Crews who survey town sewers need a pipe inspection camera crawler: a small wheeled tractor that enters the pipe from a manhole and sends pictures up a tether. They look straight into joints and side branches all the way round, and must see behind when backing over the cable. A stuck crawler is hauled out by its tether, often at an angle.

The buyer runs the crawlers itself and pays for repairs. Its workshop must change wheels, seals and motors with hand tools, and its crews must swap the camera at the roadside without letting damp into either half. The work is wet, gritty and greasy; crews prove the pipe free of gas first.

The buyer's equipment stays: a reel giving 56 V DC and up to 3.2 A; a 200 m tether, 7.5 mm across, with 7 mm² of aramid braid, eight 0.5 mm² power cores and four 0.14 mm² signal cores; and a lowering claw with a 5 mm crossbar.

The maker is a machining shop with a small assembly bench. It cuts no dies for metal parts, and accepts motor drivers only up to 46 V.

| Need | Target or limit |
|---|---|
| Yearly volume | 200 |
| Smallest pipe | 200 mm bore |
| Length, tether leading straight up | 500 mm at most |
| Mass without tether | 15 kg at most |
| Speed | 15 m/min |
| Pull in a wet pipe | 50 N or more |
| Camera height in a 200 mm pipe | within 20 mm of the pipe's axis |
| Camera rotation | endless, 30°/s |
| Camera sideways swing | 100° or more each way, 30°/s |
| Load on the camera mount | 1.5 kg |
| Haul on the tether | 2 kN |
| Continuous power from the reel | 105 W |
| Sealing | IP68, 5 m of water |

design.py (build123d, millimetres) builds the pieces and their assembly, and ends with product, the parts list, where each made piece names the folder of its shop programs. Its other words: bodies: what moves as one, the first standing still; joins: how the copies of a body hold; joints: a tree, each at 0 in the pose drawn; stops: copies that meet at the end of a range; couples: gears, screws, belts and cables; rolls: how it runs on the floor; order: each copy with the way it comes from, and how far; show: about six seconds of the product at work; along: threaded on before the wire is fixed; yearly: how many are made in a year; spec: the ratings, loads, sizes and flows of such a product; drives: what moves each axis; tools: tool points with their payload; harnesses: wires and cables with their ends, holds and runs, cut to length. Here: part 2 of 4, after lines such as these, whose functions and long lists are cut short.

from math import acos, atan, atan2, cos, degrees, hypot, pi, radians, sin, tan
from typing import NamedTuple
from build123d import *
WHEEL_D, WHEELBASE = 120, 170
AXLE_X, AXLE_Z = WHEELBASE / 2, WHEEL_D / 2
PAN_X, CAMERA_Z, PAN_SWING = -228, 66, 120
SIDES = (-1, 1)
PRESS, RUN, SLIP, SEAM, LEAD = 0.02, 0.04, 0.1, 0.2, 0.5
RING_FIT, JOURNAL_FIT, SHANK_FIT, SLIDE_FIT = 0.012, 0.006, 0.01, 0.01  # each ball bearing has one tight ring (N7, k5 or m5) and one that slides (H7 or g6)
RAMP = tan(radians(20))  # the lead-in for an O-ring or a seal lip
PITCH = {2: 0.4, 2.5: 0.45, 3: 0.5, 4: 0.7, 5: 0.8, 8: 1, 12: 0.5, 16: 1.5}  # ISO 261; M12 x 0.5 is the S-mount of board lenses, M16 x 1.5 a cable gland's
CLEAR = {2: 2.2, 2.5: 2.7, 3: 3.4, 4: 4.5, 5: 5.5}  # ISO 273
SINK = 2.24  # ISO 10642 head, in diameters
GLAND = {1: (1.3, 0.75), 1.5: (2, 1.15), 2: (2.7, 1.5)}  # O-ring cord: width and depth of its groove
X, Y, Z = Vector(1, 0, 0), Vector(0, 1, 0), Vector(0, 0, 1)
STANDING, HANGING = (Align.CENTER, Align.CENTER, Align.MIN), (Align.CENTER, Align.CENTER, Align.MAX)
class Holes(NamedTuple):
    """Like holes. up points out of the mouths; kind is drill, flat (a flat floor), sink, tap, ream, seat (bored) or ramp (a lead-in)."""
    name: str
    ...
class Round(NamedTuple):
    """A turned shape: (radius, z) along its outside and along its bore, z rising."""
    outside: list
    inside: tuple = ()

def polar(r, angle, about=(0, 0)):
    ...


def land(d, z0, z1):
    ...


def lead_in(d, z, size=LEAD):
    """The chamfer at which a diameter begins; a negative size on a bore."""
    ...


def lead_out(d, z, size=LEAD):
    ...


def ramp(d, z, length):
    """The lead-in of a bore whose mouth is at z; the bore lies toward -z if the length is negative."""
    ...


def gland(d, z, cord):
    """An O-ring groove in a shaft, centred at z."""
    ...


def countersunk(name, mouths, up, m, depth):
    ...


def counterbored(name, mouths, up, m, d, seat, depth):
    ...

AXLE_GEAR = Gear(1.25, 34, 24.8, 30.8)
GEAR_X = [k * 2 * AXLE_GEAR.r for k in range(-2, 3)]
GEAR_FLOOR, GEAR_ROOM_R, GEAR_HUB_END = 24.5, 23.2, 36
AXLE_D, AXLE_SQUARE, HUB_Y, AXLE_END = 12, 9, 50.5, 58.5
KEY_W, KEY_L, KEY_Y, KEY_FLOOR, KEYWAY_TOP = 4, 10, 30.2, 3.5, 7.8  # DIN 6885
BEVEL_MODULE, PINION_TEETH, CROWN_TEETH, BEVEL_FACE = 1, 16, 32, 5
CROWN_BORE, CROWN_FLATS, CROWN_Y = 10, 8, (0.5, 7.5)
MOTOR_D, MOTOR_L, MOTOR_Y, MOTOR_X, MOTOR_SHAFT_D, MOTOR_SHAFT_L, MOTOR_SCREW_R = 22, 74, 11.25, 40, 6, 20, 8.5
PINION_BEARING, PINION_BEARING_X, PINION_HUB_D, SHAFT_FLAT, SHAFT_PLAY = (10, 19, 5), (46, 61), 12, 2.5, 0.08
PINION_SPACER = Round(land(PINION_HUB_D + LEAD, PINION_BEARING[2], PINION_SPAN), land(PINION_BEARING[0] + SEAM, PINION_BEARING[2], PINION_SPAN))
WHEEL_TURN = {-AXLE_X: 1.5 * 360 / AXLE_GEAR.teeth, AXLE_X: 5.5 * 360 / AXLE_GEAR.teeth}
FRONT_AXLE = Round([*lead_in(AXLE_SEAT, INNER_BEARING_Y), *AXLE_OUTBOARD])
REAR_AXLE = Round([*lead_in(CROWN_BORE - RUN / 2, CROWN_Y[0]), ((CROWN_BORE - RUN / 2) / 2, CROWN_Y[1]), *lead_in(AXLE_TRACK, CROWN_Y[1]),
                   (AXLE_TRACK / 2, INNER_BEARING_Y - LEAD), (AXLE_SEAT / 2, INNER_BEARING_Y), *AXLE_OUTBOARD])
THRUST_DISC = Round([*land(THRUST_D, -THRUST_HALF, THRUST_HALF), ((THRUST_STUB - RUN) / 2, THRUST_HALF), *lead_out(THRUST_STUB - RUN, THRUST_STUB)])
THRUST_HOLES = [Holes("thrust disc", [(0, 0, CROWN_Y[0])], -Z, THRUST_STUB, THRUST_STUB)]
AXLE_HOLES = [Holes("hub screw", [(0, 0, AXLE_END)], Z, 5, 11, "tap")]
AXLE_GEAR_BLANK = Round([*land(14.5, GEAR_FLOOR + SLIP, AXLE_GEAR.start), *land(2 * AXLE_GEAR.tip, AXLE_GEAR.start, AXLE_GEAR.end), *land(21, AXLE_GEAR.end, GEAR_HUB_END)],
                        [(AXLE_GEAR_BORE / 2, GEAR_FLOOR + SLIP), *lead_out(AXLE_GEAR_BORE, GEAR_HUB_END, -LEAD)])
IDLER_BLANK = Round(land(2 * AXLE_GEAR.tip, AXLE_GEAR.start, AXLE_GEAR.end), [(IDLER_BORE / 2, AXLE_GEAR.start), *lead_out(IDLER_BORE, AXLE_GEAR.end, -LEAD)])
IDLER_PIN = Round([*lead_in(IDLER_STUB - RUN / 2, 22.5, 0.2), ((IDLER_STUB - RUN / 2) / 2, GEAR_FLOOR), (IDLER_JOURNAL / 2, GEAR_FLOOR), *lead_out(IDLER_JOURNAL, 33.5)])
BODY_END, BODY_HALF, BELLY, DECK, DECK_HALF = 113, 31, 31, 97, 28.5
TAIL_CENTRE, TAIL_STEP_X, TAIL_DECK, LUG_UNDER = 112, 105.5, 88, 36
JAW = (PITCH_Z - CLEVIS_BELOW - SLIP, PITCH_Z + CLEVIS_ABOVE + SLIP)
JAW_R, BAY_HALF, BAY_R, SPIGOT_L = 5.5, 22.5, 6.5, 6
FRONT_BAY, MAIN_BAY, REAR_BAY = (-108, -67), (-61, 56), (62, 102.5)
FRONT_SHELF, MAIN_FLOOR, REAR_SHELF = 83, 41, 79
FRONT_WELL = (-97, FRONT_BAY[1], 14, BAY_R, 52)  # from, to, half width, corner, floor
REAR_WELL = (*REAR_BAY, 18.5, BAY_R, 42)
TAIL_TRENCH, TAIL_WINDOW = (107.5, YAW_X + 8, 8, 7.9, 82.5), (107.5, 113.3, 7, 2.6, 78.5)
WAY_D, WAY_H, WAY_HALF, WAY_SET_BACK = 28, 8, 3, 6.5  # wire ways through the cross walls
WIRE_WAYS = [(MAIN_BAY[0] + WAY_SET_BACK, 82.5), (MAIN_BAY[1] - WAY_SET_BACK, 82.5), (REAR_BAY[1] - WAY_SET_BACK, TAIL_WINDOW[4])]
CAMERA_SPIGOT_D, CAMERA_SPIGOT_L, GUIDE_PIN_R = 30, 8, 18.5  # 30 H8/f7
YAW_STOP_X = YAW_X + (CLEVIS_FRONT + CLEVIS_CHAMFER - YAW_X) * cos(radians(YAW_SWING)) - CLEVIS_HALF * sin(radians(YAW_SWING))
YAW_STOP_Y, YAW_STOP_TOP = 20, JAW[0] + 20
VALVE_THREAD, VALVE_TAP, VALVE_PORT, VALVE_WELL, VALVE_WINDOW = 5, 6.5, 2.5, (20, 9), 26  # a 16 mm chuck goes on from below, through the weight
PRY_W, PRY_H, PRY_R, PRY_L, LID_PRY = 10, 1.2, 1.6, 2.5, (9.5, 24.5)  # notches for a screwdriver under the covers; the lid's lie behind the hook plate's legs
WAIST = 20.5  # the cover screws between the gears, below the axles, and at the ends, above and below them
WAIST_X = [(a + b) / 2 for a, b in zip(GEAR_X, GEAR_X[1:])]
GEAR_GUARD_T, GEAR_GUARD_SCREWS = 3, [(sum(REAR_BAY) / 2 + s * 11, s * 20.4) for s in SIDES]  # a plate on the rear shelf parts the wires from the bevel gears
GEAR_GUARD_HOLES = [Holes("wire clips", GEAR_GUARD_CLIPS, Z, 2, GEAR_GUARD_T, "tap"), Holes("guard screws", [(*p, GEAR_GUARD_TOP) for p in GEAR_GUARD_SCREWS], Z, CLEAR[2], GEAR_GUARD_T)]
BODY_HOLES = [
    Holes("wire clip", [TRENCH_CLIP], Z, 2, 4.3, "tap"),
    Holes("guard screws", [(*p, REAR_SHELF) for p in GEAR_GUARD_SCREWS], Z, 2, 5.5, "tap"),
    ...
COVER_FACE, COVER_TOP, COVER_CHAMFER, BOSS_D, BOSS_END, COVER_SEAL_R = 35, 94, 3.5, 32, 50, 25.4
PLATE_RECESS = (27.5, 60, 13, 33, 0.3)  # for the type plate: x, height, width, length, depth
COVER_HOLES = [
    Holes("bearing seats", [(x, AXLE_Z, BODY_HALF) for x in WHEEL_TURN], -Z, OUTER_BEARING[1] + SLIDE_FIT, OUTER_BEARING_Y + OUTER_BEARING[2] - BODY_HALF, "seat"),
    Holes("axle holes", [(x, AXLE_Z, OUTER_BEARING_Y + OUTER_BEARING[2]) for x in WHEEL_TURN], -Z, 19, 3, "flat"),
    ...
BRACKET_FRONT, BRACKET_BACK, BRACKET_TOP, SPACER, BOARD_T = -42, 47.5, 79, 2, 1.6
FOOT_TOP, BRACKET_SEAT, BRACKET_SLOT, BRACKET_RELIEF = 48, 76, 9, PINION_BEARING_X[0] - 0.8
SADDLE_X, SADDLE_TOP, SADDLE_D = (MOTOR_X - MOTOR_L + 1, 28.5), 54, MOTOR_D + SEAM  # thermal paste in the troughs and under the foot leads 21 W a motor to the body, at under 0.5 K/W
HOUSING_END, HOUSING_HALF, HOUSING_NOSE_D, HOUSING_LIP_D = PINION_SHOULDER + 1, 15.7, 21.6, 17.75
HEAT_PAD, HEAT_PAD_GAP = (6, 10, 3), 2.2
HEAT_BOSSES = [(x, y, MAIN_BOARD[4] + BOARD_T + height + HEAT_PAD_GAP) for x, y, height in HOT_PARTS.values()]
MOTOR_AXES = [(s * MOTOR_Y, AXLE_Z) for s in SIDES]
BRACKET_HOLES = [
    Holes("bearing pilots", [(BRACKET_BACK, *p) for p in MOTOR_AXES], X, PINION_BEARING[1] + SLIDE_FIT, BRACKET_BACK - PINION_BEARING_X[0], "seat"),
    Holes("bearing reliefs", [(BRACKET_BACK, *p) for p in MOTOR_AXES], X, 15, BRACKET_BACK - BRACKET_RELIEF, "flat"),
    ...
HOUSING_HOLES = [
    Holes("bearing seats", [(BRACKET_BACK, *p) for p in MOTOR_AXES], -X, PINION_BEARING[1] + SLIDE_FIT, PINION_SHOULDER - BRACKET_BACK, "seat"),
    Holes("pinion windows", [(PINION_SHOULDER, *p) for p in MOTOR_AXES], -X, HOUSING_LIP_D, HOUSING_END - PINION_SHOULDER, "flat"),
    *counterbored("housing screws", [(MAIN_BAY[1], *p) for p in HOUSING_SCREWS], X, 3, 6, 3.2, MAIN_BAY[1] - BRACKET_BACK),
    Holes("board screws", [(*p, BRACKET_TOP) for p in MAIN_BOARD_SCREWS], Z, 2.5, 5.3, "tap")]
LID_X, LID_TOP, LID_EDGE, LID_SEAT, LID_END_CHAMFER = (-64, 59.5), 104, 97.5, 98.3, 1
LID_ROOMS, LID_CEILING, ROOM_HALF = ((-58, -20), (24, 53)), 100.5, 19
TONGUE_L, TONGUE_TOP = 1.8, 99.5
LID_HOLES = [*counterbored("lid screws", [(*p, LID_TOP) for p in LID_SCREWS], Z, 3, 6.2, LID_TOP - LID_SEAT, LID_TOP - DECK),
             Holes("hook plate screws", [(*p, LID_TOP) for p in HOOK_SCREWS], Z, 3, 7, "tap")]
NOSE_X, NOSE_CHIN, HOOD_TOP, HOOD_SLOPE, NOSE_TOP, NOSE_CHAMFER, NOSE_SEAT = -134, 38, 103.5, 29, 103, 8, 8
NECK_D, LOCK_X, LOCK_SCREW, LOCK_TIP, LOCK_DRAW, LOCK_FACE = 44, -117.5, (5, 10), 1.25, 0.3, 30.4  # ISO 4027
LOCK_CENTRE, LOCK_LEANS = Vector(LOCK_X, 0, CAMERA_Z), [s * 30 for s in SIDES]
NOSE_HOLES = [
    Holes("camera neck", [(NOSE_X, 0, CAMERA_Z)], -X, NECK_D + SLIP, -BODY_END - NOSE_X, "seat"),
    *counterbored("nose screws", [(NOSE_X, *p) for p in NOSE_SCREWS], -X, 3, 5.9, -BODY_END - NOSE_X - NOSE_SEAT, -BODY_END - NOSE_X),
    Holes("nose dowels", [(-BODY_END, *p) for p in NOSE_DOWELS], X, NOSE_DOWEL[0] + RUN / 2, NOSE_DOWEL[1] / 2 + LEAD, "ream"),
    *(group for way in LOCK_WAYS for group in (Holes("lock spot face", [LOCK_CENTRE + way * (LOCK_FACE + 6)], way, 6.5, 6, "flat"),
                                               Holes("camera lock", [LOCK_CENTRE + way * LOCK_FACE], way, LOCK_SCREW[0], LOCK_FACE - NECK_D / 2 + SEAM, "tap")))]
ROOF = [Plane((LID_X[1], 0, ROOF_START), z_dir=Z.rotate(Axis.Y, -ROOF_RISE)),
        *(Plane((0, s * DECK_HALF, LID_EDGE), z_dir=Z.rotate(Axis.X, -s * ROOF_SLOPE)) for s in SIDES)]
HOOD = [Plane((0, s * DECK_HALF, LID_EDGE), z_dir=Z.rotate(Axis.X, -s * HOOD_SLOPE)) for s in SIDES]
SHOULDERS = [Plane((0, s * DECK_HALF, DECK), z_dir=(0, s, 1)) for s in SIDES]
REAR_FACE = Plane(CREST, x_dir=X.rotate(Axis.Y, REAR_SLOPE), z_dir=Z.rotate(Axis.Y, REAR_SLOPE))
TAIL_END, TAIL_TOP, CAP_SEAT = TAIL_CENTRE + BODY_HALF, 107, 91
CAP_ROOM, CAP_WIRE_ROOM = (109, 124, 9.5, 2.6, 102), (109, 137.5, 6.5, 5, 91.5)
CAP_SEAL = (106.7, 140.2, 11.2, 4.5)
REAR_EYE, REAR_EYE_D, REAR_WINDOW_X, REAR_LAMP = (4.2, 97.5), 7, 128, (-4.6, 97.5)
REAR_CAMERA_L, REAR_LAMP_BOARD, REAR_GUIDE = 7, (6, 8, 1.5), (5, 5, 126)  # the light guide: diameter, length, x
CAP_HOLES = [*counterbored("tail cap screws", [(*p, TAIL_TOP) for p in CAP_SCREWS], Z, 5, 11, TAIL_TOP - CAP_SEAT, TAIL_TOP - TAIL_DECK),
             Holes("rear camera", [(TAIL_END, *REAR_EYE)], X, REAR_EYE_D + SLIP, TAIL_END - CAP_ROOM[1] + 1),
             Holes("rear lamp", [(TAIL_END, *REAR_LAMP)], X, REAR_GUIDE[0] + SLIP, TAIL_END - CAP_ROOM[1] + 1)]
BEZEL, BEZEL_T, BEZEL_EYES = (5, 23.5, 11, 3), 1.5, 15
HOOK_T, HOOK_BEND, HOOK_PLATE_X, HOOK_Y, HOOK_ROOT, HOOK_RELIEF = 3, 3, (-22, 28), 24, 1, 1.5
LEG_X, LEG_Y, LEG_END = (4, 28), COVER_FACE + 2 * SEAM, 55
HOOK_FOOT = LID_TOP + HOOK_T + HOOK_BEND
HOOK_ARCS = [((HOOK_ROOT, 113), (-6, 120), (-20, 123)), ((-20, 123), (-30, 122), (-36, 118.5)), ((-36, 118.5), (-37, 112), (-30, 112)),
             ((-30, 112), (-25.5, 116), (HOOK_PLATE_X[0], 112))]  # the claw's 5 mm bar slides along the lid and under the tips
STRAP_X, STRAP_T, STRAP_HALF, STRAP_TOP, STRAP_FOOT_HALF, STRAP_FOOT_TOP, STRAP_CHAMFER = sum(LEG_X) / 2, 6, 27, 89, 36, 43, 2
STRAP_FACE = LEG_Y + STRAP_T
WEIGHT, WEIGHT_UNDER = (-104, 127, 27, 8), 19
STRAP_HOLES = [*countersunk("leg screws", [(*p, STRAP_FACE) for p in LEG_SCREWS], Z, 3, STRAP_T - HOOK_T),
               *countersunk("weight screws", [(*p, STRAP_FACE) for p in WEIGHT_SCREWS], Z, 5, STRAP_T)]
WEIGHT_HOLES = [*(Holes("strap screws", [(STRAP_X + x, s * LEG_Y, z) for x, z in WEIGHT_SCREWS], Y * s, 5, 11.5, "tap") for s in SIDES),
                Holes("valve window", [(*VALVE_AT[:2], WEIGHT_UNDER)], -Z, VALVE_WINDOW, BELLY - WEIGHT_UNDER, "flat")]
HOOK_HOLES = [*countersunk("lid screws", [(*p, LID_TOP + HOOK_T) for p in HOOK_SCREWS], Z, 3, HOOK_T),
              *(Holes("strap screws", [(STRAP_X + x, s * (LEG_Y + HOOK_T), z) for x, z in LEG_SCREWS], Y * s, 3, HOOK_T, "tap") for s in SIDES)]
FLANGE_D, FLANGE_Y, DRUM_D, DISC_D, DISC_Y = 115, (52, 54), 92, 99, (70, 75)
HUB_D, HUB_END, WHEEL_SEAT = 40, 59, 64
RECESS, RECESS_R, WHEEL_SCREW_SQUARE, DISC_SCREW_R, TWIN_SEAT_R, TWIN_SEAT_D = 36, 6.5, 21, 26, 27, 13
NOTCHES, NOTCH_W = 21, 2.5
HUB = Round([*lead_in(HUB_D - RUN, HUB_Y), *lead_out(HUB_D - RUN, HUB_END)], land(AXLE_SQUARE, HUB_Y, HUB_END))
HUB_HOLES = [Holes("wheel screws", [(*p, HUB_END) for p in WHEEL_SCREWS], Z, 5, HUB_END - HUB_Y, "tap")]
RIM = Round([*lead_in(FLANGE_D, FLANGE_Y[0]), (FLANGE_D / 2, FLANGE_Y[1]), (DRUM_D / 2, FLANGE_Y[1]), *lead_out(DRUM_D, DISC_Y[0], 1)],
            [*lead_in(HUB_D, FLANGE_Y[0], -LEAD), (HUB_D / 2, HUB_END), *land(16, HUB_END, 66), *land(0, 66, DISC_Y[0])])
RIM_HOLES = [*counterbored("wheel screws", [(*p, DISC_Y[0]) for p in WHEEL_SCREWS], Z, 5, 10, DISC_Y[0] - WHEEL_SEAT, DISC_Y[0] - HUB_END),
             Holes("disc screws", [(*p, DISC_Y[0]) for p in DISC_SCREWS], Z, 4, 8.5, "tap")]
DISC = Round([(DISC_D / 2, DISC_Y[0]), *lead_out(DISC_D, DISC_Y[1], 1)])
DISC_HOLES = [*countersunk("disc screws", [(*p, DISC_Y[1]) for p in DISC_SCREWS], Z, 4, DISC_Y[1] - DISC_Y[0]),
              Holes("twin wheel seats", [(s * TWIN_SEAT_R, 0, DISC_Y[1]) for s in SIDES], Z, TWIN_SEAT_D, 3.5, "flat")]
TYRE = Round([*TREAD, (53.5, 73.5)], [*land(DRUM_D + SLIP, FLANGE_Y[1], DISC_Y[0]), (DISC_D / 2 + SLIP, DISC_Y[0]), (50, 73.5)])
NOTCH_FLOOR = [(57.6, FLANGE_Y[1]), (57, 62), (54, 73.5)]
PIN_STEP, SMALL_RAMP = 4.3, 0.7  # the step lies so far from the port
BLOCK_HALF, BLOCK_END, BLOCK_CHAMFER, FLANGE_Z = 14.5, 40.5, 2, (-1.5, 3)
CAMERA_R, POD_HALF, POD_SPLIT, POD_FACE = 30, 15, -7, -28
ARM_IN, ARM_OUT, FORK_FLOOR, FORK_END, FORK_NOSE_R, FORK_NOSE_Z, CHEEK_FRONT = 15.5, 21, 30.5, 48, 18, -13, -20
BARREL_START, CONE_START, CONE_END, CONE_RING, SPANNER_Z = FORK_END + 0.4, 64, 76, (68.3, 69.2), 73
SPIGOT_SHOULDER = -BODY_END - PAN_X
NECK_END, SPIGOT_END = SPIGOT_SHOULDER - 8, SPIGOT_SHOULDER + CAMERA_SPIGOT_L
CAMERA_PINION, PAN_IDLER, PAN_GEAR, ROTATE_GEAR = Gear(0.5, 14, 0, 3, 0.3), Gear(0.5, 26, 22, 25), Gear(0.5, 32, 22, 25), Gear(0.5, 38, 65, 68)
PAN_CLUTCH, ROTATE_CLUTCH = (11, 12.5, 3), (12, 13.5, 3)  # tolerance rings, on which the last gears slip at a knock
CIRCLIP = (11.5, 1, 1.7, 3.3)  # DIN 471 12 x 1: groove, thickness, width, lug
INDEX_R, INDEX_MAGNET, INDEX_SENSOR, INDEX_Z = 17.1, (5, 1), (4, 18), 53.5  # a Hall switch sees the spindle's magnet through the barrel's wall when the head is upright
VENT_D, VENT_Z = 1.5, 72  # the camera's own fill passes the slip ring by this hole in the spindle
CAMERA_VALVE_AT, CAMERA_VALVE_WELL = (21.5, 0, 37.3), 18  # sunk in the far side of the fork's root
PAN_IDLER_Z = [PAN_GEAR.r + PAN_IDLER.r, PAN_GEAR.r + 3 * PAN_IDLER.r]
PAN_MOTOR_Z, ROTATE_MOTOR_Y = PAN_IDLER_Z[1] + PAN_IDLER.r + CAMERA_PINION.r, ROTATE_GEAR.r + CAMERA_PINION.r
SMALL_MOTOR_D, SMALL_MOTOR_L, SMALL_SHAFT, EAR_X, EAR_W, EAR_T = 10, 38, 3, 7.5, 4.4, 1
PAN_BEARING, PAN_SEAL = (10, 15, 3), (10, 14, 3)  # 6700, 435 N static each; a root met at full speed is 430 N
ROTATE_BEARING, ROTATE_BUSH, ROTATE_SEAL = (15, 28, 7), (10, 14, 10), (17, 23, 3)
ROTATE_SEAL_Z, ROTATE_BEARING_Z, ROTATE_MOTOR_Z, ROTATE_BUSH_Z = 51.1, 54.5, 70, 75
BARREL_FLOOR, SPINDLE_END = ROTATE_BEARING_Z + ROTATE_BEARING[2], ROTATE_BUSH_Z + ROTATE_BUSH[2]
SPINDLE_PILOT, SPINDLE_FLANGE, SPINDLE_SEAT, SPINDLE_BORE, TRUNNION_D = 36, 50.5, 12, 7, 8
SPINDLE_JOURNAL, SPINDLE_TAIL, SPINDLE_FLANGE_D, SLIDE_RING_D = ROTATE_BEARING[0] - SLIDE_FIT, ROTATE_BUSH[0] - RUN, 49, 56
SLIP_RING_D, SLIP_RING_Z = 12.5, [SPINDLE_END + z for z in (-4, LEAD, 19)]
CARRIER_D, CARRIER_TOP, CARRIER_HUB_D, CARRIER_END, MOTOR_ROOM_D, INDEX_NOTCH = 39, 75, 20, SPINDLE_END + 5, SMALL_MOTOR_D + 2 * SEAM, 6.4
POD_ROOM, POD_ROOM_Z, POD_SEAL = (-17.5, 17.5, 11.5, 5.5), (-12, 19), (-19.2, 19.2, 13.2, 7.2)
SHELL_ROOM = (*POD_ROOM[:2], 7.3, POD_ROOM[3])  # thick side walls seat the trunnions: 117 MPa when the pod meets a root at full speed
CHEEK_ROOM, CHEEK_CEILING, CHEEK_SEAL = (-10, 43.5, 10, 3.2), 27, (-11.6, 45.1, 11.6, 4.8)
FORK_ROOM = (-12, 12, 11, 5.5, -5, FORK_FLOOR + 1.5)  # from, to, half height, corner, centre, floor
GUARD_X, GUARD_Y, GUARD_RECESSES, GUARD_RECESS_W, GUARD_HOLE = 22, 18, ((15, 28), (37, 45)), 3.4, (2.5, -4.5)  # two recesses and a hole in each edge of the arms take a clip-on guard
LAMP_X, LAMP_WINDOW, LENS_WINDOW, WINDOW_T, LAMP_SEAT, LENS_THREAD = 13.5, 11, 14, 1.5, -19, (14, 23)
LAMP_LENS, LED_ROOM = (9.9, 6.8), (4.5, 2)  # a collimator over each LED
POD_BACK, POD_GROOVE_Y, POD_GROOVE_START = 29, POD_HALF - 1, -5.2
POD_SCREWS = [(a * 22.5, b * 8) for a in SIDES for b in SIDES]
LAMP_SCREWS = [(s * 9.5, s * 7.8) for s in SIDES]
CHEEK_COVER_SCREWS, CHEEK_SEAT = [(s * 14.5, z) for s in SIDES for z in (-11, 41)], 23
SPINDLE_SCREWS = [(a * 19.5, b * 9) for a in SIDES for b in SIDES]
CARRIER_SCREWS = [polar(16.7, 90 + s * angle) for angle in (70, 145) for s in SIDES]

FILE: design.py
POD_FRONT_HOLES = [Holes("lens window", [(0, 0, POD_FACE)], -Z, LENS_WINDOW + SLIP, WINDOW_T + LEAD, "seat"),
                   Holes("lamp windows", [(s * LAMP_X, 0, POD_FACE) for s in SIDES], -Z, LAMP_WINDOW + SLIP, LAMP_SEAT - POD_FACE, "seat", 0),
                   Holes("lamp wells", [(s * LAMP_X, 0, LAMP_SEAT) for s in SIDES], -Z, LAMP_LENS[0] + SLIP, POD_ROOM_Z[0] - LAMP_SEAT + SEAM, "flat"),
                   Holes("lens mount", [(0, 0, POD_ROOM_Z[0])], Z, 12, POD_ROOM_Z[0] - POD_FACE - 2, "tap"),
                   Holes("pod screws", [(*p, POD_SPLIT) for p in POD_SCREWS], Z, 2, 4.3, "tap"),
                   Holes("lamp board screws", [(*p, POD_ROOM_Z[0]) for p in LAMP_SCREWS], Z, 2, 4.8, "tap")]
TRUNNION_LAND = 9.94  # the hardened track of the lip seal (10 h11), which the bearing passes
PAN_SHOULDER = ARM_IN + PAN_SEAL[2]
FORK_HOLES = [*(group for s in SIDES for group in (
                  Holes("pan bearing", [(0, s * ARM_OUT, 0)], Y * s, PAN_BEARING[1] + SLIDE_FIT, ARM_OUT - PAN_SHOULDER, "seat"),
                  Holes("trunnion seal", [(0, s * PAN_SHOULDER, 0)], Y * s, PAN_SEAL[1], PAN_SEAL[2], "seat", 0.2),
                  Holes("guard holes", [(s * (GUARD_X + 3), k * GUARD_Y, GUARD_HOLE[1]) for k in SIDES], X * s, GUARD_HOLE[0], 3, "flat"),
                  Holes("motor and wire bore", [(0, s * ARM_OUT, PAN_MOTOR_Z)], Y * s, SMALL_MOTOR_D + SLIP, 17, "flat"),
                  *(Holes("cheek screws", [(x, s * ARM_OUT, z) for x, z in CHEEK_COVER_SCREWS[k::2]], Y * s, 2, ARM_OUT - ARM_IN, "tap") for k in (0, 1)))),
              Holes("idler pins", [(0, ARM_OUT, z) for z in PAN_IDLER_Z], Y, 3, 3, "ream"),
              Holes("valve well", [(CAMERA_R, *CAMERA_VALVE_AT[1:])], X, CAMERA_VALVE_WELL, CAMERA_R - CAMERA_VALVE_AT[0], "flat"),
              Holes("fill valve", [CAMERA_VALVE_AT], X, VALVE_THREAD, CAMERA_VALVE_AT[0] - FORK_ROOM[1] + LEAD, "tap"),
              Holes("motor screws", [(s * EAR_X, ARM_OUT - EAR_T, PAN_MOTOR_Z) for s in SIDES], Y, 2, 4.8, "tap"),
              Holes("spindle screws", [(*p, FORK_END) for p in SPINDLE_SCREWS], Z, 2, 4.5, "tap")]
CHEEK_HOLES = counterbored("cheek screws", [(x, CAMERA_R, z) for x, z in CHEEK_COVER_SCREWS], Y, 2, 4.3, CAMERA_R - CHEEK_SEAT, CAMERA_R - ARM_OUT)
TRUNNION_SEAL_Y, TRUNNION_SEAT, JOURNAL_D = 10.6, TRUNNION_D + 0.028, PAN_BEARING[0] + SHANK_FIT  # s6 in the pod, with an O-ring in the seat
TRUNNION_START, TRUNNION_COLLAR = SHELL_ROOM[2], PAN_SHOULDER + PAN_BEARING[2] + SLIP / 2
TRUNNION_TRACK = [(TRUNNION_LAND / 2 - RAMP * SMALL_RAMP, POD_GROOVE_Y), *land(TRUNNION_LAND, POD_GROOVE_Y + SMALL_RAMP, PAN_SHOULDER)]
TRUNNION = [*lead_in(TRUNNION_SEAT, TRUNNION_START, 0.3), *gland(TRUNNION_SEAT, TRUNNION_SEAL_Y, 1), (TRUNNION_SEAT / 2, POD_GROOVE_Y), *TRUNNION_TRACK,
            *land(JOURNAL_D, PAN_SHOULDER + SEAM, TRUNNION_COLLAR)]
DRIVE_TRUNNION = Round([*TRUNNION, (PAN_CLUTCH[0] / 2, TRUNNION_COLLAR), *lead_out(PAN_CLUTCH[0], PAN_GEAR.end, 0.2)])
PAN_GEAR_BLANK = Round(land(2 * PAN_GEAR.tip, PAN_GEAR.start, PAN_GEAR.end), land(PAN_CLUTCH[1], PAN_GEAR.start, PAN_GEAR.end))
STOP_PIN, STOP_PIN_R, STOP_PIN_SET, PAN_OVERRUN = (2, 4), 3.1, 2.25, 3  # the pin meets a step in the cheek just past the controller's range, where the pan finds its zero
CHEEK_STEP, CHEEK_STEP_Y = polar(STOP_PIN_R, PAN_SWING + PAN_OVERRUN)[0] - STOP_PIN[0] / 2, PAN_GEAR.end + 0.3
DRIVE_TRUNNION_HOLES = [Holes("stop pin", [(STOP_PIN_R, 0, PAN_GEAR.end)], Z, STOP_PIN[0], STOP_PIN_SET, "ream", 0), Holes("puller thread", [(0, 0, PAN_GEAR.end)], Z, 2.5, 5, "tap")]
TRUNNION_LIP = (13, ARM_OUT + 1.3, ARM_OUT + 2)  # a puller grips under it
WIRE_TRUNNION = Round([*TRUNNION, *land(PAN_CLUTCH[0], TRUNNION_COLLAR, TRUNNION_LIP[1]), *land(*TRUNNION_LIP)], [*lead_in(4.4, TRUNNION_START, -LEAD), *lead_out(4.4, TRUNNION_LIP[2], -1)])
PAN_IDLER_BLANK = Round([*land(5, ARM_OUT + RUN, PAN_IDLER.start), *land(2 * PAN_IDLER.tip, PAN_IDLER.start, PAN_IDLER.end), *land(5, PAN_IDLER.end, CHEEK_CEILING - SEAM)],
                        land(3.03, ARM_OUT + RUN, CHEEK_CEILING - SEAM))
CAMERA_PINION_BLANK = Round(land(2 * CAMERA_PINION.tip, CAMERA_PINION.start, CAMERA_PINION.end))
SMALL_FLAT = 1
PINION_BORE = (SMALL_SHAFT + RUN, SMALL_FLAT + RUN / 2)
ROTATE_GEAR_BLANK = Round([*land(17, BARREL_FLOOR, ROTATE_GEAR.start), *land(2 * ROTATE_GEAR.tip, ROTATE_GEAR.start, ROTATE_GEAR.end)], land(ROTATE_CLUTCH[1], BARREL_FLOOR, ROTATE_GEAR.end))
SPINDLE_STEP, SPINDLE_TAIL_START = BARREL_FLOOR - 0.3, ROTATE_BUSH_Z - LEAD
SPINDLE_GLAND, SPIGOT_GLAND = FORK_END - 1.8, SPIGOT_SHOULDER + 2.7
SPINDLE_TRACK = [*land(ROTATE_SEAL[0], SPINDLE_FLANGE, ROTATE_BEARING_Z - SMALL_RAMP), (ROTATE_SEAL[0] / 2 - RAMP * SMALL_RAMP, ROTATE_BEARING_Z)]
SPINDLE = Round([*lead_in(SPINDLE_PILOT - RUN, FORK_END - 3.8), *gland(SPINDLE_PILOT - RUN, SPINDLE_GLAND, 1), ((SPINDLE_PILOT - RUN) / 2, FORK_END), *land(SPINDLE_FLANGE_D, FORK_END, SPINDLE_FLANGE),
                 *SPINDLE_TRACK, (SPINDLE_JOURNAL / 2, ROTATE_BEARING_Z), *lead_out(SPINDLE_JOURNAL, SPINDLE_STEP, 0.3),
                 *land(SPINDLE_SEAT, SPINDLE_STEP, ROTATE_GEAR.end), *land(CIRCLIP[0], ROTATE_GEAR.end, ROTATE_GEAR.end + 1.1), (SPINDLE_SEAT / 2, ROTATE_GEAR.end + 1.1),  # DIN 471 groove
                 *lead_out(SPINDLE_SEAT, SPINDLE_TAIL_START, 0.3), (SPINDLE_TAIL / 2, SPINDLE_TAIL_START), *lead_out(SPINDLE_TAIL, SPINDLE_END)],
                [*land(25, FORK_END - 3.8, FORK_END), *lead_in(SPINDLE_BORE, FORK_END, -1), (SPINDLE_BORE / 2, SPINDLE_END)])
SPINDLE_HOLES = [*countersunk("fork screws", [(*p, SPINDLE_FLANGE) for p in SPINDLE_SCREWS], Z, 2, SPINDLE_FLANGE - FORK_END),
                 Holes("index magnet", [(0, -INDEX_R, SPINDLE_FLANGE)], Z, INDEX_MAGNET[0] + SLIP, INDEX_MAGNET[1] + SEAM, "flat"),
                 Holes("vent", [(SPINDLE_SEAT / 2, 0, VENT_Z)], X, VENT_D, SPINDLE_SEAT / 2)]
SLIDE_RING_Z = (FORK_END + SLIP / 2, SPINDLE_FLANGE + LEAD)  # faced to fit; it takes knocks from the front off the bearings
SLIDE_RING = Round(land(SLIDE_RING_D - SLIP, *SLIDE_RING_Z), land(SPINDLE_FLANGE_D + SEAM, *SLIDE_RING_Z))
# The spigot slides into the barrel without turning: a dowel in a notch clocks it to the index sensor, and four screws in blind holes, outside the O-ring, hold it.
NECK_BORE, NECK_PILOT, NECK_START, NECK_GLAND, NECK_STEP, NECK_SCREW_Z = 40, 40.5, 97, 98.6, 100.2, 103
NECK_DOWEL, NECK_DOWEL_R, NECK_DOWEL_Z = (2.5, 4), 17.9, 105
NECK_WAYS = [X.rotate(Axis.Z, 45 + 90 * k) for k in range(4)]
NECK_SINK = SINK * 2.5 + 2 * SEAM  # the heads lie under the neck's face, to pass the nose's bore


def cone_r(z):
    return CAMERA_R + (NECK_D / 2 - CAMERA_R) * (z - CONE_START) / (CONE_END - CONE_START)


CAMERA_BARREL = Round([*lead_in(2 * CAMERA_R, BARREL_START), (CAMERA_R, CONE_START), (cone_r(CONE_RING[0]), CONE_RING[0]), *land(2 * cone_r(CONE_RING[1]), *CONE_RING), (NECK_D / 2, CONE_END), (NECK_D / 2, NECK_END)],
                      [*land(SLIDE_RING_D, BARREL_START, SPINDLE_FLANGE + LEAD), *lead_in(ROTATE_SEAL[1], SPINDLE_FLANGE + LEAD, -0.3), (ROTATE_SEAL[1] / 2, ROTATE_BEARING_Z),
                       ((ROTATE_BEARING[1] - RING_FIT) / 2, ROTATE_BEARING_Z), *lead_out(ROTATE_BEARING[1] - RING_FIT, BARREL_FLOOR, -0.3), *land(CARRIER_D, BARREL_FLOOR, CARRIER_TOP),
                       *land(NECK_BORE, CONE_END, NECK_STEP - SMALL_RAMP), (NECK_PILOT / 2, NECK_STEP), *ramp(NECK_PILOT, NECK_END, -SMALL_RAMP)])
CONE_ANGLE = degrees(atan2(CAMERA_R - NECK_D / 2, CONE_END - CONE_START))
SPANNER_UP = Y.rotate(Axis.X, CONE_ANGLE).rotate(Axis.Z, 35)
BARREL_HOLES = [Holes("carrier screws", [(*p, BARREL_FLOOR) for p in CARRIER_SCREWS], Z, 2.5, 7.3, "tap"),
                *(Holes("neck screws", [way * NECK_D / 2 + Z * NECK_SCREW_Z], way, *sizes) for way in NECK_WAYS
                  for sizes in ((CLEAR[2.5], (NECK_D - NECK_BORE) / 2), (NECK_SINK, NECK_SINK / 2, "sink"))),
                Holes("index sensor", [(0, -INDEX_R, BARREL_FLOOR)], Z, INDEX_SENSOR[0] + SLIP, BARREL_FLOOR - INDEX_Z),
                Holes("spanner hole", [Vector(*polar(cone_r(SPANNER_Z), 125), SPANNER_Z)], SPANNER_UP, 3.5, 2, "flat")]
LOCK_Z, LOCK_SEAT_WAYS = LOCK_X - PAN_X - LOCK_DRAW, [(-Y).rotate(Axis.Z, lean) for lean in LOCK_LEANS]
# The contact board is potted behind the spigot's lip, onto which the camera's fill presses it.
CONTACT_SEAT_D, CONTACT_LIP_D, CONTACT_BOARD_T, CONTACT_BOARD_Z, SPIGOT_BORE, SPIGOT_FLOOR = 24, 19, 2, SPIGOT_END - 1, 28, SPIGOT_SHOULDER - 1.5
CONTACT_BOARD_R = (CONTACT_SEAT_D - SEAM) / 2
# The spigot's O-ring rests just past the socket's lead-in, and the air that it shuts in finds room round the slim tip, which stops short of the socket's floor.
SPIGOT_STEP, SPIGOT_TIP, SPIGOT_TIP_D = SPIGOT_SHOULDER + 5, SPIGOT_END - SEAM, 26.5
CAMERA_SPIGOT = Round([*lead_in(NECK_BORE - 2 * RUN, NECK_START, 0.3), *gland(NECK_BORE - 2 * RUN, NECK_GLAND, 1), (NECK_BORE / 2 - RUN, NECK_STEP), *land(NECK_PILOT - 2 * RUN, NECK_STEP + LEAD, NECK_END),
                       (NECK_D / 2, NECK_END), *lead_out(NECK_D, SPIGOT_SHOULDER),
                       ((CAMERA_SPIGOT_D - RUN) / 2, SPIGOT_SHOULDER), *gland(CAMERA_SPIGOT_D - RUN, SPIGOT_GLAND, 1.5), *lead_out(CAMERA_SPIGOT_D - RUN, SPIGOT_STEP),
                       (SPIGOT_TIP_D / 2, SPIGOT_STEP), *lead_out(SPIGOT_TIP_D, SPIGOT_TIP, 0.3)],
                      [*lead_in(SPIGOT_BORE, NECK_START, -LEAD), (SPIGOT_BORE / 2, SPIGOT_FLOOR), *land(CONTACT_SEAT_D, SPIGOT_FLOOR + 2, CONTACT_BOARD_Z), *land(CONTACT_LIP_D, CONTACT_BOARD_Z, SPIGOT_TIP)])
CAMERA_SPIGOT_HOLES = [Holes("guide pin", [(0, -GUIDE_PIN_R, SPIGOT_SHOULDER)], Z, 2, 3, "ream"),
                       Holes("neck dowel", [(0, -NECK_PILOT / 2, NECK_DOWEL_Z)], -Y, NECK_DOWEL[0], NECK_PILOT / 2 - NECK_DOWEL_R, "ream", 0),
                       *(Holes("neck screws", [way * NECK_PILOT / 2 + Z * NECK_SCREW_Z], way, 2.5, 4.2, "tap") for way in NECK_WAYS),
                       *(Holes("lock seat", [way * NECK_D / 2 + Z * LOCK_Z], way, LOCK_SCREW[0], LOCK_SCREW[0] / 2, "sink") for way in LOCK_SEAT_WAYS)]
# The carrier clamps the ball bearing's outer ring, and holds the bronze bush, the rotation motor and the slip ring.
CARRIER = Round([*lead_in(CARRIER_D - RUN, BARREL_FLOOR), ((CARRIER_D - RUN) / 2, CARRIER_TOP), (CARRIER_HUB_D / 2, CARRIER_TOP), *lead_out(CARRIER_HUB_D, CARRIER_END)],
                [*land(22, BARREL_FLOOR, ROTATE_MOTOR_Z - LEAD), *lead_in(ROTATE_BUSH[1] - 2 * RING_FIT, ROTATE_MOTOR_Z - LEAD, -0.3), (ROTATE_BUSH[1] / 2 - RING_FIT, SPINDLE_END),
                 *land(SLIP_RING_D, SPINDLE_END, CARRIER_END)])
CARRIER_HOLES = [Holes("screws", [(*p, BARREL_FLOOR) for p in CARRIER_SCREWS], -Z, CLEAR[2.5], CARRIER_TOP - BARREL_FLOOR),
                 Holes("motor screws", [(s * EAR_X, ROTATE_MOTOR_Y, ROTATE_MOTOR_Z) for s in SIDES], Z, 2, 4.8, "tap")]


# ---- Sketches and features that several pieces share
def level(z):
    return Plane.XY.offset(z)


def flank(y):
    """The plane at y whose sketches are drawn in x and z."""
    return Plane.XZ.offset(-y)


def cheek_plane(y):
    """The camera's plane at y whose sketches are drawn in z and x."""
    return Plane.ZX.offset(y)


def outline(points, plane=Plane.XY):
    with BuildSketch(plane) as sketch:
        Polygon(*[p for p, q in zip(points, [*points[1:], points[0]]) if hypot(p[0] - q[0], p[1] - q[1]) > 1e-6], align=None)
    return sketch.sketch


def pad(start, end, half, corner, plane=Plane.XY):
    with BuildSketch(plane) as sketch:
        with Locations(((start + end) / 2, 0)):
            RectangleRounded(end - start, 2 * half, corner) if corner else Rectangle(end - start, 2 * half)
    return sketch.sketch


def cut(sketch, way):
    extrude(sketch, way.length, dir=way.normalized(), mode=Mode.SUBTRACT)


def grow(sketch, way):
    extrude(sketch, way.length, dir=way.normalized())


def turn(shape, mode=Mode.ADD):
    inside = shape.inside or land(0, shape.outside[0][1], shape.outside[-1][1])
    points = [*shape.outside, *inside[::-1]]
    corners = [p for k, p in enumerate(points) if p[0] or points[k - 1][0] or points[(k + 1) % len(points)][0]]
    revolve(outline(corners, Plane.XZ), Axis.Z, mode=mode)


def drill(groups):
    for group in groups:
        with Locations(*(Plane(mouth, z_dir=group.up) for mouth in group.mouths)):
            if group.kind == "sink":
                Cone(0, group.d / 2, group.depth, align=HANGING, mode=Mode.SUBTRACT)
            elif group.kind == "ramp":
                Cone(group.d / 2 - RAMP * group.depth, group.d / 2 + RAMP * group.depth, 2 * group.depth, align=HANGING, mode=Mode.SUBTRACT)
            else:
                Cylinder(group.d / 2, group.depth, align=HANGING, mode=Mode.SUBTRACT)
            if group.kind in ("ream", "seat") and group.lead:
                Cone(group.d / 2 - group.lead, group.d / 2 + group.lead, 2 * group.lead, align=HANGING, mode=Mode.SUBTRACT)
            if group.kind == "ream":
                Cylinder(group.d / 2 - SLIP, group.depth + 0.6, align=HANGING, mode=Mode.SUBTRACT)
            if group.kind == "tap":
                Cylinder((group.d - PITCH[group.d]) / 2, group.depth + 2 * PITCH[group.d], align=HANGING, mode=Mode.SUBTRACT)


def tooth_gap(module, teeth, backlash, shift=0):
    """(radius, half angle) of an involute gap of 20 degrees: at the root, and at three places up the flank."""
    pitch = module * teeth / 2
    base, root, over = pitch * cos(radians(20)), pitch + (shift - 1.25) * module, pitch + (shift + 1.05) * module
    involute = lambda r: tan(acos(base / r)) - acos(base / r)
    half = lambda r: degrees((pi * module / 4 - shift * module * tan(radians(20)) + backlash / 2) / pitch + involute(r) - involute(pitch))
    foot = max(base, root + 0.1 * module)
    return [(root, half(foot) * (0.6 if base < root + 0.3 * module else 1)), *((r, half(r)) for r in (foot, pitch, over))]


def hob(gear):
    root, *side = tooth_gap(gear.module, gear.teeth, gear.backlash, gear.shift)
    with BuildSketch() as gap:
        with BuildLine():
            for s in SIDES:
                ThreePointArc(*(polar(r, s * a) for r, a in side))
            Polyline(polar(*side[0]), polar(*root), polar(root[0], -root[1]), polar(side[0][0], -side[0][1]))
            Polyline(polar(*side[2]), (gear.tip + gear.module, 0), polar(side[2][0], -side[2][1]))
        make_face()
    with BuildSketch(level(gear.start)) as gaps:
        with PolarLocations(0, gear.teeth, 180 / gear.teeth):
            add(gap.sketch)
    cut(gaps.sketch, Z * (gear.end - gear.start))


def bevel_point(cone, along, above):
    """(radius, z) of a point along a pitch cone whose apex is the origin, and above it."""
    return along * sin(cone) + above * cos(cone), above * sin(cone) - along * cos(cone)


def bevel_blank(teeth, mate):
    """The rim of a straight bevel gear: heel root, heel tip, toe tip and toe root."""
    cone, heel = atan(teeth / mate), BEVEL_MODULE * hypot(teeth, mate) / 2
    return [bevel_point(cone, along, k * BEVEL_MODULE * along / heel) for along, k in ((heel, -1.6), (heel, 0.85), (heel - BEVEL_FACE, 0.85), (heel - BEVEL_FACE, -1.6))]


def bevel_teeth(teeth, mate):
    cone, heel = atan(teeth / mate), BEVEL_MODULE * hypot(teeth, mate) / 2
    back = heel * tan(cone)
    gap = tooth_gap(BEVEL_MODULE, teeth / cos(cone), 0.1)
    flat = [*(polar(r, a) for r, a in gap), *(polar(r, -a) for r, a in gap[::-1])]
    points = [Vector(bevel_point(cone, heel, u - back)[0], v, bevel_point(cone, heel, u - back)[1]) for u, v in flat]
    space = Solid.make_loft([Wire.make_polygon([p * size for p in points]) for size in (1.02, 0.98 - BEVEL_FACE / heel)], ruled=True)
    with PolarLocations(0, teeth):
        add(space, mode=Mode.SUBTRACT)

def gear_room(r, plane):
    """An outline at r round the five gears, waisted round the cover screws."""
    with BuildSketch(plane) as sketch:
        with Locations(*((x, AXLE_Z) for x in GEAR_X)):
            Circle(r)
        fillet([v for v in sketch.vertices() if any(abs(v.X - x) < 0.01 for x in WAIST_X)], hypot(AXLE_GEAR.r, WAIST) - r)
    return sketch.sketch


def round_tail(start, z):
    with BuildSketch(level(z)) as sketch:
        with BuildLine():
            Polyline((TAIL_CENTRE, BODY_HALF), (start, BODY_HALF), (start, -BODY_HALF), (TAIL_CENTRE, -BODY_HALF))
            ThreePointArc((TAIL_CENTRE, -BODY_HALF), (TAIL_END, 0), (TAIL_CENTRE, BODY_HALF))
        make_face()
    return sketch.sketch


def bay(span, inset, z):
    return pad(span[0] + inset, span[1] - inset, BAY_HALF - inset, BAY_R - inset, level(z))


def spigot(span):
    """The plug under a cover, with the groove of its O-ring."""
    width, depth = GLAND[1.5]
    collar = (SPIGOT_L - width) / 2
    grow(bay(span, depth, DECK), -Z * SPIGOT_L)
    for top in (DECK, DECK - collar - width):
        grow(bay(span, RUN, top), -Z * collar)


def trim(planes):
    for plane in planes:
        split(bisect_by=plane, keep=Keep.BOTTOM)


def seal_groove(path, cord, plane, into):
    width, depth = GLAND[cord]
    edges = [pad(path[0] - k, path[1] + k, path[2] + k, path[3] + k, plane) for k in (width / 2, -width / 2)]
    cut(edges[0] - edges[1], into * depth)


def chamfered_square(plane):
    with BuildSketch(plane) as sketch:
        Rectangle(2 * BLOCK_HALF, 2 * BLOCK_HALF)
        chamfer(sketch.vertices(), BLOCK_CHAMFER)
    return sketch.sketch


def d_section(d, flat):
    with BuildSketch() as sketch:
        Circle(d / 2)
        add(pad(flat, d, d, 0), mode=Mode.SUBTRACT)
    return sketch.sketch


def fork_contour():
    with BuildSketch(Plane.XZ) as sketch:
        Polygon((0, FORK_NOSE_Z - FORK_NOSE_R), (CAMERA_R, FORK_NOSE_Z - FORK_NOSE_R), (CAMERA_R, FORK_END), (0, FORK_END), align=None)
        fillet(sketch.vertices().group_by(Axis.X)[-1].sort_by(Axis.Y)[0], FORK_NOSE_R)
    return sketch.sketch


def pod_slice(start, end):
    Sphere(CAMERA_R)
    with Locations((0, 0, start)):
        Box(3 * CAMERA_R, 2 * POD_HALF, end - start, align=STANDING, mode=Mode.INTERSECT)


# ---- Made pieces
def make_turned(shape, holes=()):
    with BuildPart() as piece:
        turn(shape)
        drill(holes)
    return piece.part


def make_gear(blank, gear, flatted_bore=None):
    with BuildPart() as piece:
        turn(blank)
        hob(gear)
        if flatted_bore:
            cut(d_section(*flatted_bore), Z * gear.end)
    return piece.part


def make_body():
    width, depth = GLAND[2]
    with BuildPart() as piece:
        grow(round_tail(-BODY_END, BELLY), Z * (DECK - BELLY))
        trim(SHOULDERS)
        cut(pad(TAIL_STEP_X, TAIL_END, BODY_HALF, 0, level(TAIL_DECK)), Z * (DECK - TAIL_DECK))
        cut(pad(BODY_END, TAIL_END, BODY_HALF, 0, level(BELLY)), Z * (LUG_UNDER - BELLY))
        cut(pad(BODY_END, TAIL_END, BODY_HALF, 0, level(YAW_STOP_TOP)), Z * (JAW[1] - YAW_STOP_TOP))  # the jaw of the yaw hinge
        cut(pad(YAW_STOP_X, TAIL_END, BODY_HALF, 0, level(JAW[0])), Z * (JAW[1] - JAW[0]))
        with BuildSketch(Plane.YZ.offset(BODY_END)):  # between the yaw stops
            with Locations((0, sum(JAW) / 2)):
                RectangleRounded(2 * YAW_STOP_Y, JAW[1] - JAW[0], JAW_R)
        extrude(amount=TAIL_END - BODY_END, mode=Mode.SUBTRACT)
        for span, floor in ((FRONT_BAY, FRONT_SHELF), (MAIN_BAY, MAIN_FLOOR), (REAR_BAY, REAR_SHELF)):
            cut(bay(span, 0, floor), Z * (DECK - floor))
            extrude(bay(span, -LEAD, DECK), -LEAD, taper=45, mode=Mode.SUBTRACT)  # lead-in for the O-ring
        for *plan, floor in (FRONT_WELL, REAR_WELL, TAIL_TRENCH, TAIL_WINDOW):
            cut(pad(*plan, level(floor)), Z * (TAIL_DECK - floor))
        for x, z in WIRE_WAYS:
            with BuildSketch(level(z)):
                with Locations((x, 0)):
                    SlotCenterToCenter(2 * WAY_HALF, WAY_D, rotation=90)
            extrude(amount=WAY_H, mode=Mode.SUBTRACT)
        for s in SIDES:
            cut(gear_room(GEAR_ROOM_R, flank(s * GEAR_FLOOR)), Y * s * (BODY_HALF - GEAR_FLOOR))
            cut(gear_room(COVER_SEAL_R + width / 2, flank(s * BODY_HALF)) - gear_room(COVER_SEAL_R - width / 2, flank(s * BODY_HALF)), -Y * s * depth)
            cut(pad(LID_PRY[1], COVER_FACE, PRY_W / 2, PRY_R, Plane((LID_PRY[0], 0, DECK), x_dir=Y * s)), -Z * PRY_H)
        drill(BODY_HOLES)
    return piece.part


def make_gear_cover():
    with BuildPart() as piece:
        with Locations((0, (BELLY + COVER_TOP) / 2, BODY_HALF)):
            Box(2 * BODY_END, COVER_TOP - BELLY, COVER_FACE - BODY_HALF, align=STANDING)
        chamfer(piece.edges().filter_by(Axis.X).group_by(Axis.Z)[-1], COVER_CHAMFER)
        with Locations(*((x, AXLE_Z, COVER_FACE) for x in WHEEL_TURN)):
            Cylinder(BOSS_D / 2, BOSS_END - COVER_FACE, align=STANDING)
        with BuildSketch(level(COVER_FACE)):
            with Locations(*((s * PLATE_RECESS[0], PLATE_RECESS[1]) for s in SIDES)):
                RectangleRounded(*PLATE_RECESS[2:4], 2.1)
        extrude(amount=-PLATE_RECESS[4], mode=Mode.SUBTRACT)
        drill(COVER_HOLES)
    return piece.part


def make_lid():
    with BuildPart() as piece:
        grow(pad(*LID_X, DECK_HALF, 0, level(DECK)), Z * (LID_TOP - DECK))
        chamfer(piece.edges().filter_by(Axis.X).group_by(Axis.Z)[-1], LID_TOP - LID_EDGE)
        trim([Plane((end, 0, LID_TOP - LID_END_CHAMFER), z_dir=(s, 0, 1)) for s, end in zip(SIDES, LID_X)])
        for end in LID_X:
            cut(pad(end - TONGUE_L, end + TONGUE_L, DECK_HALF, 0, level(DECK)), Z * (TONGUE_TOP - DECK))
        spigot(MAIN_BAY)
        for span in LID_ROOMS:
            cut(pad(*span, ROOM_HALF, BAY_R, level(LID_CEILING)), -Z * 10)
        for boss in HEAT_BOSSES:
            with Locations(boss):
                Box(*HEAT_PAD[:2], DECK - SPIGOT_L - boss[2], align=STANDING)
        drill(LID_HOLES)
    return piece.part


def make_nose():
    with BuildPart() as piece:
        grow(pad(NOSE_X, -BODY_END, BODY_HALF, 0, level(NOSE_CHIN)), Z * (NOSE_TOP - NOSE_CHIN))
        chamfer(piece.edges().filter_by(Axis.X).group_by(Axis.Z)[0], NOSE_CHAMFER)
        grow(pad(-BODY_END, TONGUE_L - BODY_END, BAY_HALF, 0, level(TONGUE_TOP)), Z * (NOSE_TOP - TONGUE_TOP))  # lip over the hood's tongue
        trim(HOOD)
        drill(NOSE_HOLES)
    return piece.part


def make_deck_cover(ends, top, slopes, span):
    """A cover whose tongues lie under its two neighbours."""
    with BuildPart() as piece:
        grow(pad(*ends, DECK_HALF, 0, level(DECK)), Z * (top - DECK))
        grow(pad(ends[0] - TONGUE_L, ends[1] + TONGUE_L, DECK_HALF, 0, level(DECK)), Z * (TONGUE_TOP - SLIP - DECK))
        trim(slopes)
        spigot(span)
        cut(pad(span[0] + BAY_HALF - ROOM_HALF, span[1] - BAY_HALF + ROOM_HALF, ROOM_HALF, BAY_R, level(DECK)), -Z * SPIGOT_L)
        for tip in (ends[0] - TONGUE_L, ends[1] + TONGUE_L):
            cut(pad(tip - PRY_L, tip + PRY_L, PRY_W / 2, PRY_R, level(DECK)), Z * PRY_H)
    return piece.part


def make_hood():
    return make_deck_cover((TONGUE_L + SEAM - BODY_END, LID_X[0] - SEAM), HOOD_TOP, HOOD, FRONT_BAY)


def make_tail_cover():
    return make_deck_cover((LID_X[1] + SEAM, TAIL_STEP_X - TONGUE_L - SEAM), TAIL_TOP, ROOF, REAR_BAY)


def make_tail_cap():
    with BuildPart() as piece:
        grow(round_tail(TAIL_STEP_X, TAIL_DECK), Z * (TAIL_TOP - TAIL_DECK))
        grow(pad(TAIL_STEP_X - TONGUE_L, TAIL_STEP_X, BAY_HALF, 0, level(TONGUE_TOP)), Z * (TAIL_TOP - TONGUE_TOP))
        trim([*ROOF, *SHOULDERS, REAR_FACE])
        for *plan, ceiling in (CAP_ROOM, CAP_WIRE_ROOM):
            cut(pad(*plan, level(TAIL_DECK)), Z * (ceiling - TAIL_DECK))
        seal_groove(CAP_SEAL, 1, level(TAIL_DECK), Z)
        drill(CAP_HOLES)
    return piece.part


def bezel_outline():
    with BuildSketch() as sketch:
        add(pad(*BEZEL))
        for y, d in ((REAR_EYE[0], REAR_EYE_D), (REAR_LAMP[0], REAR_GUIDE[0])):
            with Locations((BEZEL_EYES, y)):
                SlotOverall(12.5, d, mode=Mode.SUBTRACT)
    return sketch.sketch


def make_rear_bezel():
    with BuildPart() as piece:
        extrude(bezel_outline(), BEZEL_T)
    return piece.part


def hook_outline(plane=Plane.XY):
    with BuildSketch(plane) as sketch:
        with BuildLine():
            for arc in HOOK_ARCS:
                ThreePointArc(*arc)
            Polyline(HOOK_ARCS[-1][2], (HOOK_PLATE_X[0], HOOK_FOOT), (HOOK_ROOT, HOOK_FOOT), HOOK_ARCS[0][0])
        make_face()
    return sketch.sketch


def make_hook_plate():
    top = LID_TOP + HOOK_T
    with BuildPart() as piece:
        grow(pad(HOOK_PLATE_X[0], HOOK_ROOT, HOOK_Y - HOOK_BEND, 0, level(LID_TOP)), Z * HOOK_T)
        grow(pad(HOOK_ROOT, LEG_X[0], HOOK_Y - HOOK_BEND - HOOK_RELIEF, 0, level(LID_TOP)), Z * HOOK_T)  # bend relief
        grow(pad(*LEG_X, LEG_Y - HOOK_BEND, 0, level(LID_TOP)), Z * HOOK_T)
        for s in SIDES:
            for (a, b), y, centre, way in (((HOOK_PLATE_X[0], HOOK_ROOT), HOOK_Y, HOOK_FOOT, 1), (LEG_X, LEG_Y, LID_TOP - HOOK_BEND, -1)):
                edge = outline([(a, LID_TOP), (b, LID_TOP), (b, top), (a, top)], flank(s * (y - HOOK_BEND)))
                revolve(edge, Axis((0, s * (y - HOOK_BEND), centre), X * s * way), 90)
            grow(hook_outline(flank(s * HOOK_Y)), Y * s * HOOK_T)
            grow(outline([(LEG_X[0], LEG_END), (LEG_X[1], LEG_END), (LEG_X[1], LID_TOP - HOOK_BEND), (LEG_X[0], LID_TOP - HOOK_BEND)], flank(s * LEG_Y)), Y * s * HOOK_T)
        drill(HOOK_HOLES)
    return piece.part


def make_side_strap():
    half = [(STRAP_FOOT_HALF, WEIGHT_UNDER), (STRAP_FOOT_HALF, STRAP_FOOT_TOP), (STRAP_HALF, STRAP_FOOT_TOP), (STRAP_HALF, STRAP_TOP)]
    with BuildPart() as piece:
        with BuildSketch(level(LEG_Y)) as plan:
            Polygon(*half, *((-x, z) for x, z in half[::-1]), align=None)
            fillet(plan.vertices(), 3.5)
        extrude(amount=STRAP_T)
        trim([Plane((0, STRAP_TOP, STRAP_FACE - STRAP_CHAMFER), z_dir=(0, 1, 1))])
        with BuildSketch(level(LEG_Y)):  # takes the hook plate's leg
            with Locations((0, STRAP_TOP)):
                RectangleRounded(LEG_X[1] - LEG_X[0] + 2 * SEAM, 2 * (STRAP_TOP - LEG_END + 4), 3.5)
        extrude(amount=HOOK_T, mode=Mode.SUBTRACT)
        drill(STRAP_HOLES)
    return piece.part


def make_traction_weight():
    with BuildPart() as piece:
        with BuildSketch(level(WEIGHT_UNDER)) as plan:
            add(pad(*WEIGHT))
            add(pad(STRAP_X - STRAP_HALF, STRAP_X + STRAP_HALF, LEG_Y, 0))
            fillet([v for v in plan.vertices() if abs(v.X - STRAP_X) < STRAP_HALF + 1 and abs(v.Y) < LEG_Y - 1], BAY_R)
        extrude(amount=BELLY - 2 * SEAM - WEIGHT_UNDER)
        drill(WEIGHT_HOLES)
    return piece.part


def make_motor_bracket():
    half = BAY_HALF - SLIP / 2
    with BuildPart() as piece:
        grow(pad(BRACKET_FRONT, BRACKET_BACK, half, 0, level(MAIN_FLOOR)), Z * (FOOT_TOP - MAIN_FLOOR))
        fillet(piece.edges().filter_by(Axis.Z).group_by(Axis.X)[0], BAY_R + SEAM)
        grow(pad(*SADDLE_X, half, 0, level(FOOT_TOP)), Z * (SADDLE_TOP - FOOT_TOP))
        with BuildSketch(Plane.YZ.offset(SADDLE_X[0])):
            with Locations(*MOTOR_AXES):
                Circle(SADDLE_D / 2)
        extrude(amount=SADDLE_X[1] - SADDLE_X[0], mode=Mode.SUBTRACT)
        grow(pad(MOTOR_X, BRACKET_BACK, half, 0, level(FOOT_TOP)), Z * (BRACKET_TOP - FOOT_TOP))
        cut(pad(MOTOR_X, BRACKET_BACK, BRACKET_SLOT / 2, 0, level(BRACKET_SEAT)), Z * (BRACKET_TOP - BRACKET_SEAT))
        drill(BRACKET_HOLES)
    return piece.part


def make_pinion_housing():
    face = Plane((BRACKET_BACK, 0, AXLE_Z), x_dir=Y, z_dir=X)
    with BuildPart() as piece:
        with BuildSketch(face) as flange:
            SlotCenterToCenter(2 * MOTOR_Y, HOUSING_NOSE_D)
            Rectangle(2 * HOUSING_HALF, BRACKET_TOP - MAIN_FLOOR)
            fillet([v for v in flange.vertices() if 1 < abs(v.Y) < HOUSING_NOSE_D / 2], 5.5)
        extrude(amount=MAIN_BAY[1] - BRACKET_BACK)
        with BuildSketch(face):
            SlotCenterToCenter(2 * MOTOR_Y, HOUSING_NOSE_D)
        extrude(amount=HOUSING_END - BRACKET_BACK)
        drill(HOUSING_HOLES)
    return piece.part


def gear_guard_outline(z=0):
    return bay(REAR_BAY, SEAM, z)


def make_gear_guard():
    with BuildPart() as piece:
        grow(gear_guard_outline(REAR_SHELF), Z * GEAR_GUARD_T)
        drill(GEAR_GUARD_HOLES)
    return piece.part


def make_pinion_spacer():
    return make_turned(PINION_SPACER)


def make_axle(shape):
    with BuildPart() as piece:
        turn(shape)
        with BuildSketch(level(HUB_Y)):
            Circle(AXLE_D)
            Rectangle(AXLE_SQUARE - RUN, AXLE_SQUARE - RUN, mode=Mode.SUBTRACT)
        extrude(amount=AXLE_END - HUB_Y, mode=Mode.SUBTRACT)
        with BuildSketch(Plane.YZ.offset(KEY_FLOOR)):
            with Locations((0, KEY_Y)):
                SlotOverall(KEY_L, KEY_W, rotation=90)
        extrude(amount=KEY_W, mode=Mode.SUBTRACT)
        if shape is REAR_AXLE:
            with BuildSketch():
                Circle(AXLE_D)
                Rectangle(CROWN_FLATS - SHAFT_PLAY, 2 * AXLE_D, mode=Mode.SUBTRACT)
            extrude(amount=CROWN_Y[1], mode=Mode.SUBTRACT)
            drill(THRUST_HOLES)
        drill(AXLE_HOLES)
    return piece.part


def make_front_axle():
    return make_axle(FRONT_AXLE)


def make_rear_axle():
    return make_axle(REAR_AXLE)


def make_thrust_disc():
    return make_turned(THRUST_DISC)


def make_axle_gear():
    with BuildPart() as piece:
        turn(AXLE_GEAR_BLANK)
        hob(AXLE_GEAR)
        cut(pad(0, KEYWAY_TOP, KEY_W / 2, 0), Z * GEAR_HUB_END)
    return piece.part


def make_idler():
    return make_gear(IDLER_BLANK, AXLE_GEAR)


def make_idler_pin():
    return make_turned(IDLER_PIN)


def make_wheel_hub():
    with BuildPart() as piece:
        turn(Round(HUB.outside))
        Box(AXLE_SQUARE, AXLE_SQUARE, HUB_END, align=STANDING, mode=Mode.SUBTRACT)
        drill(HUB_HOLES)
    return piece.part


def make_wheel_rim():
    return make_turned(RIM, RIM_HOLES)


def make_wheel_disc():
    with BuildPart() as piece:
        turn(DISC)
        cut(pad(-RECESS / 2, RECESS / 2, RECESS / 2, RECESS_R), Z * DISC_Y[1])
        drill(DISC_HOLES)
    return piece.part


def make_tyre():
    with BuildPart() as notch:
        extrude(outline([*NOTCH_FLOOR, (WHEEL_D, NOTCH_FLOOR[-1][1]), (WHEEL_D, NOTCH_FLOOR[0][1])], Plane.XZ), NOTCH_W / 2, both=True)
    with BuildPart() as piece:
        turn(TYRE)
        with PolarLocations(0, NOTCHES, 5):
            add(notch.part, mode=Mode.SUBTRACT)
    return piece.part
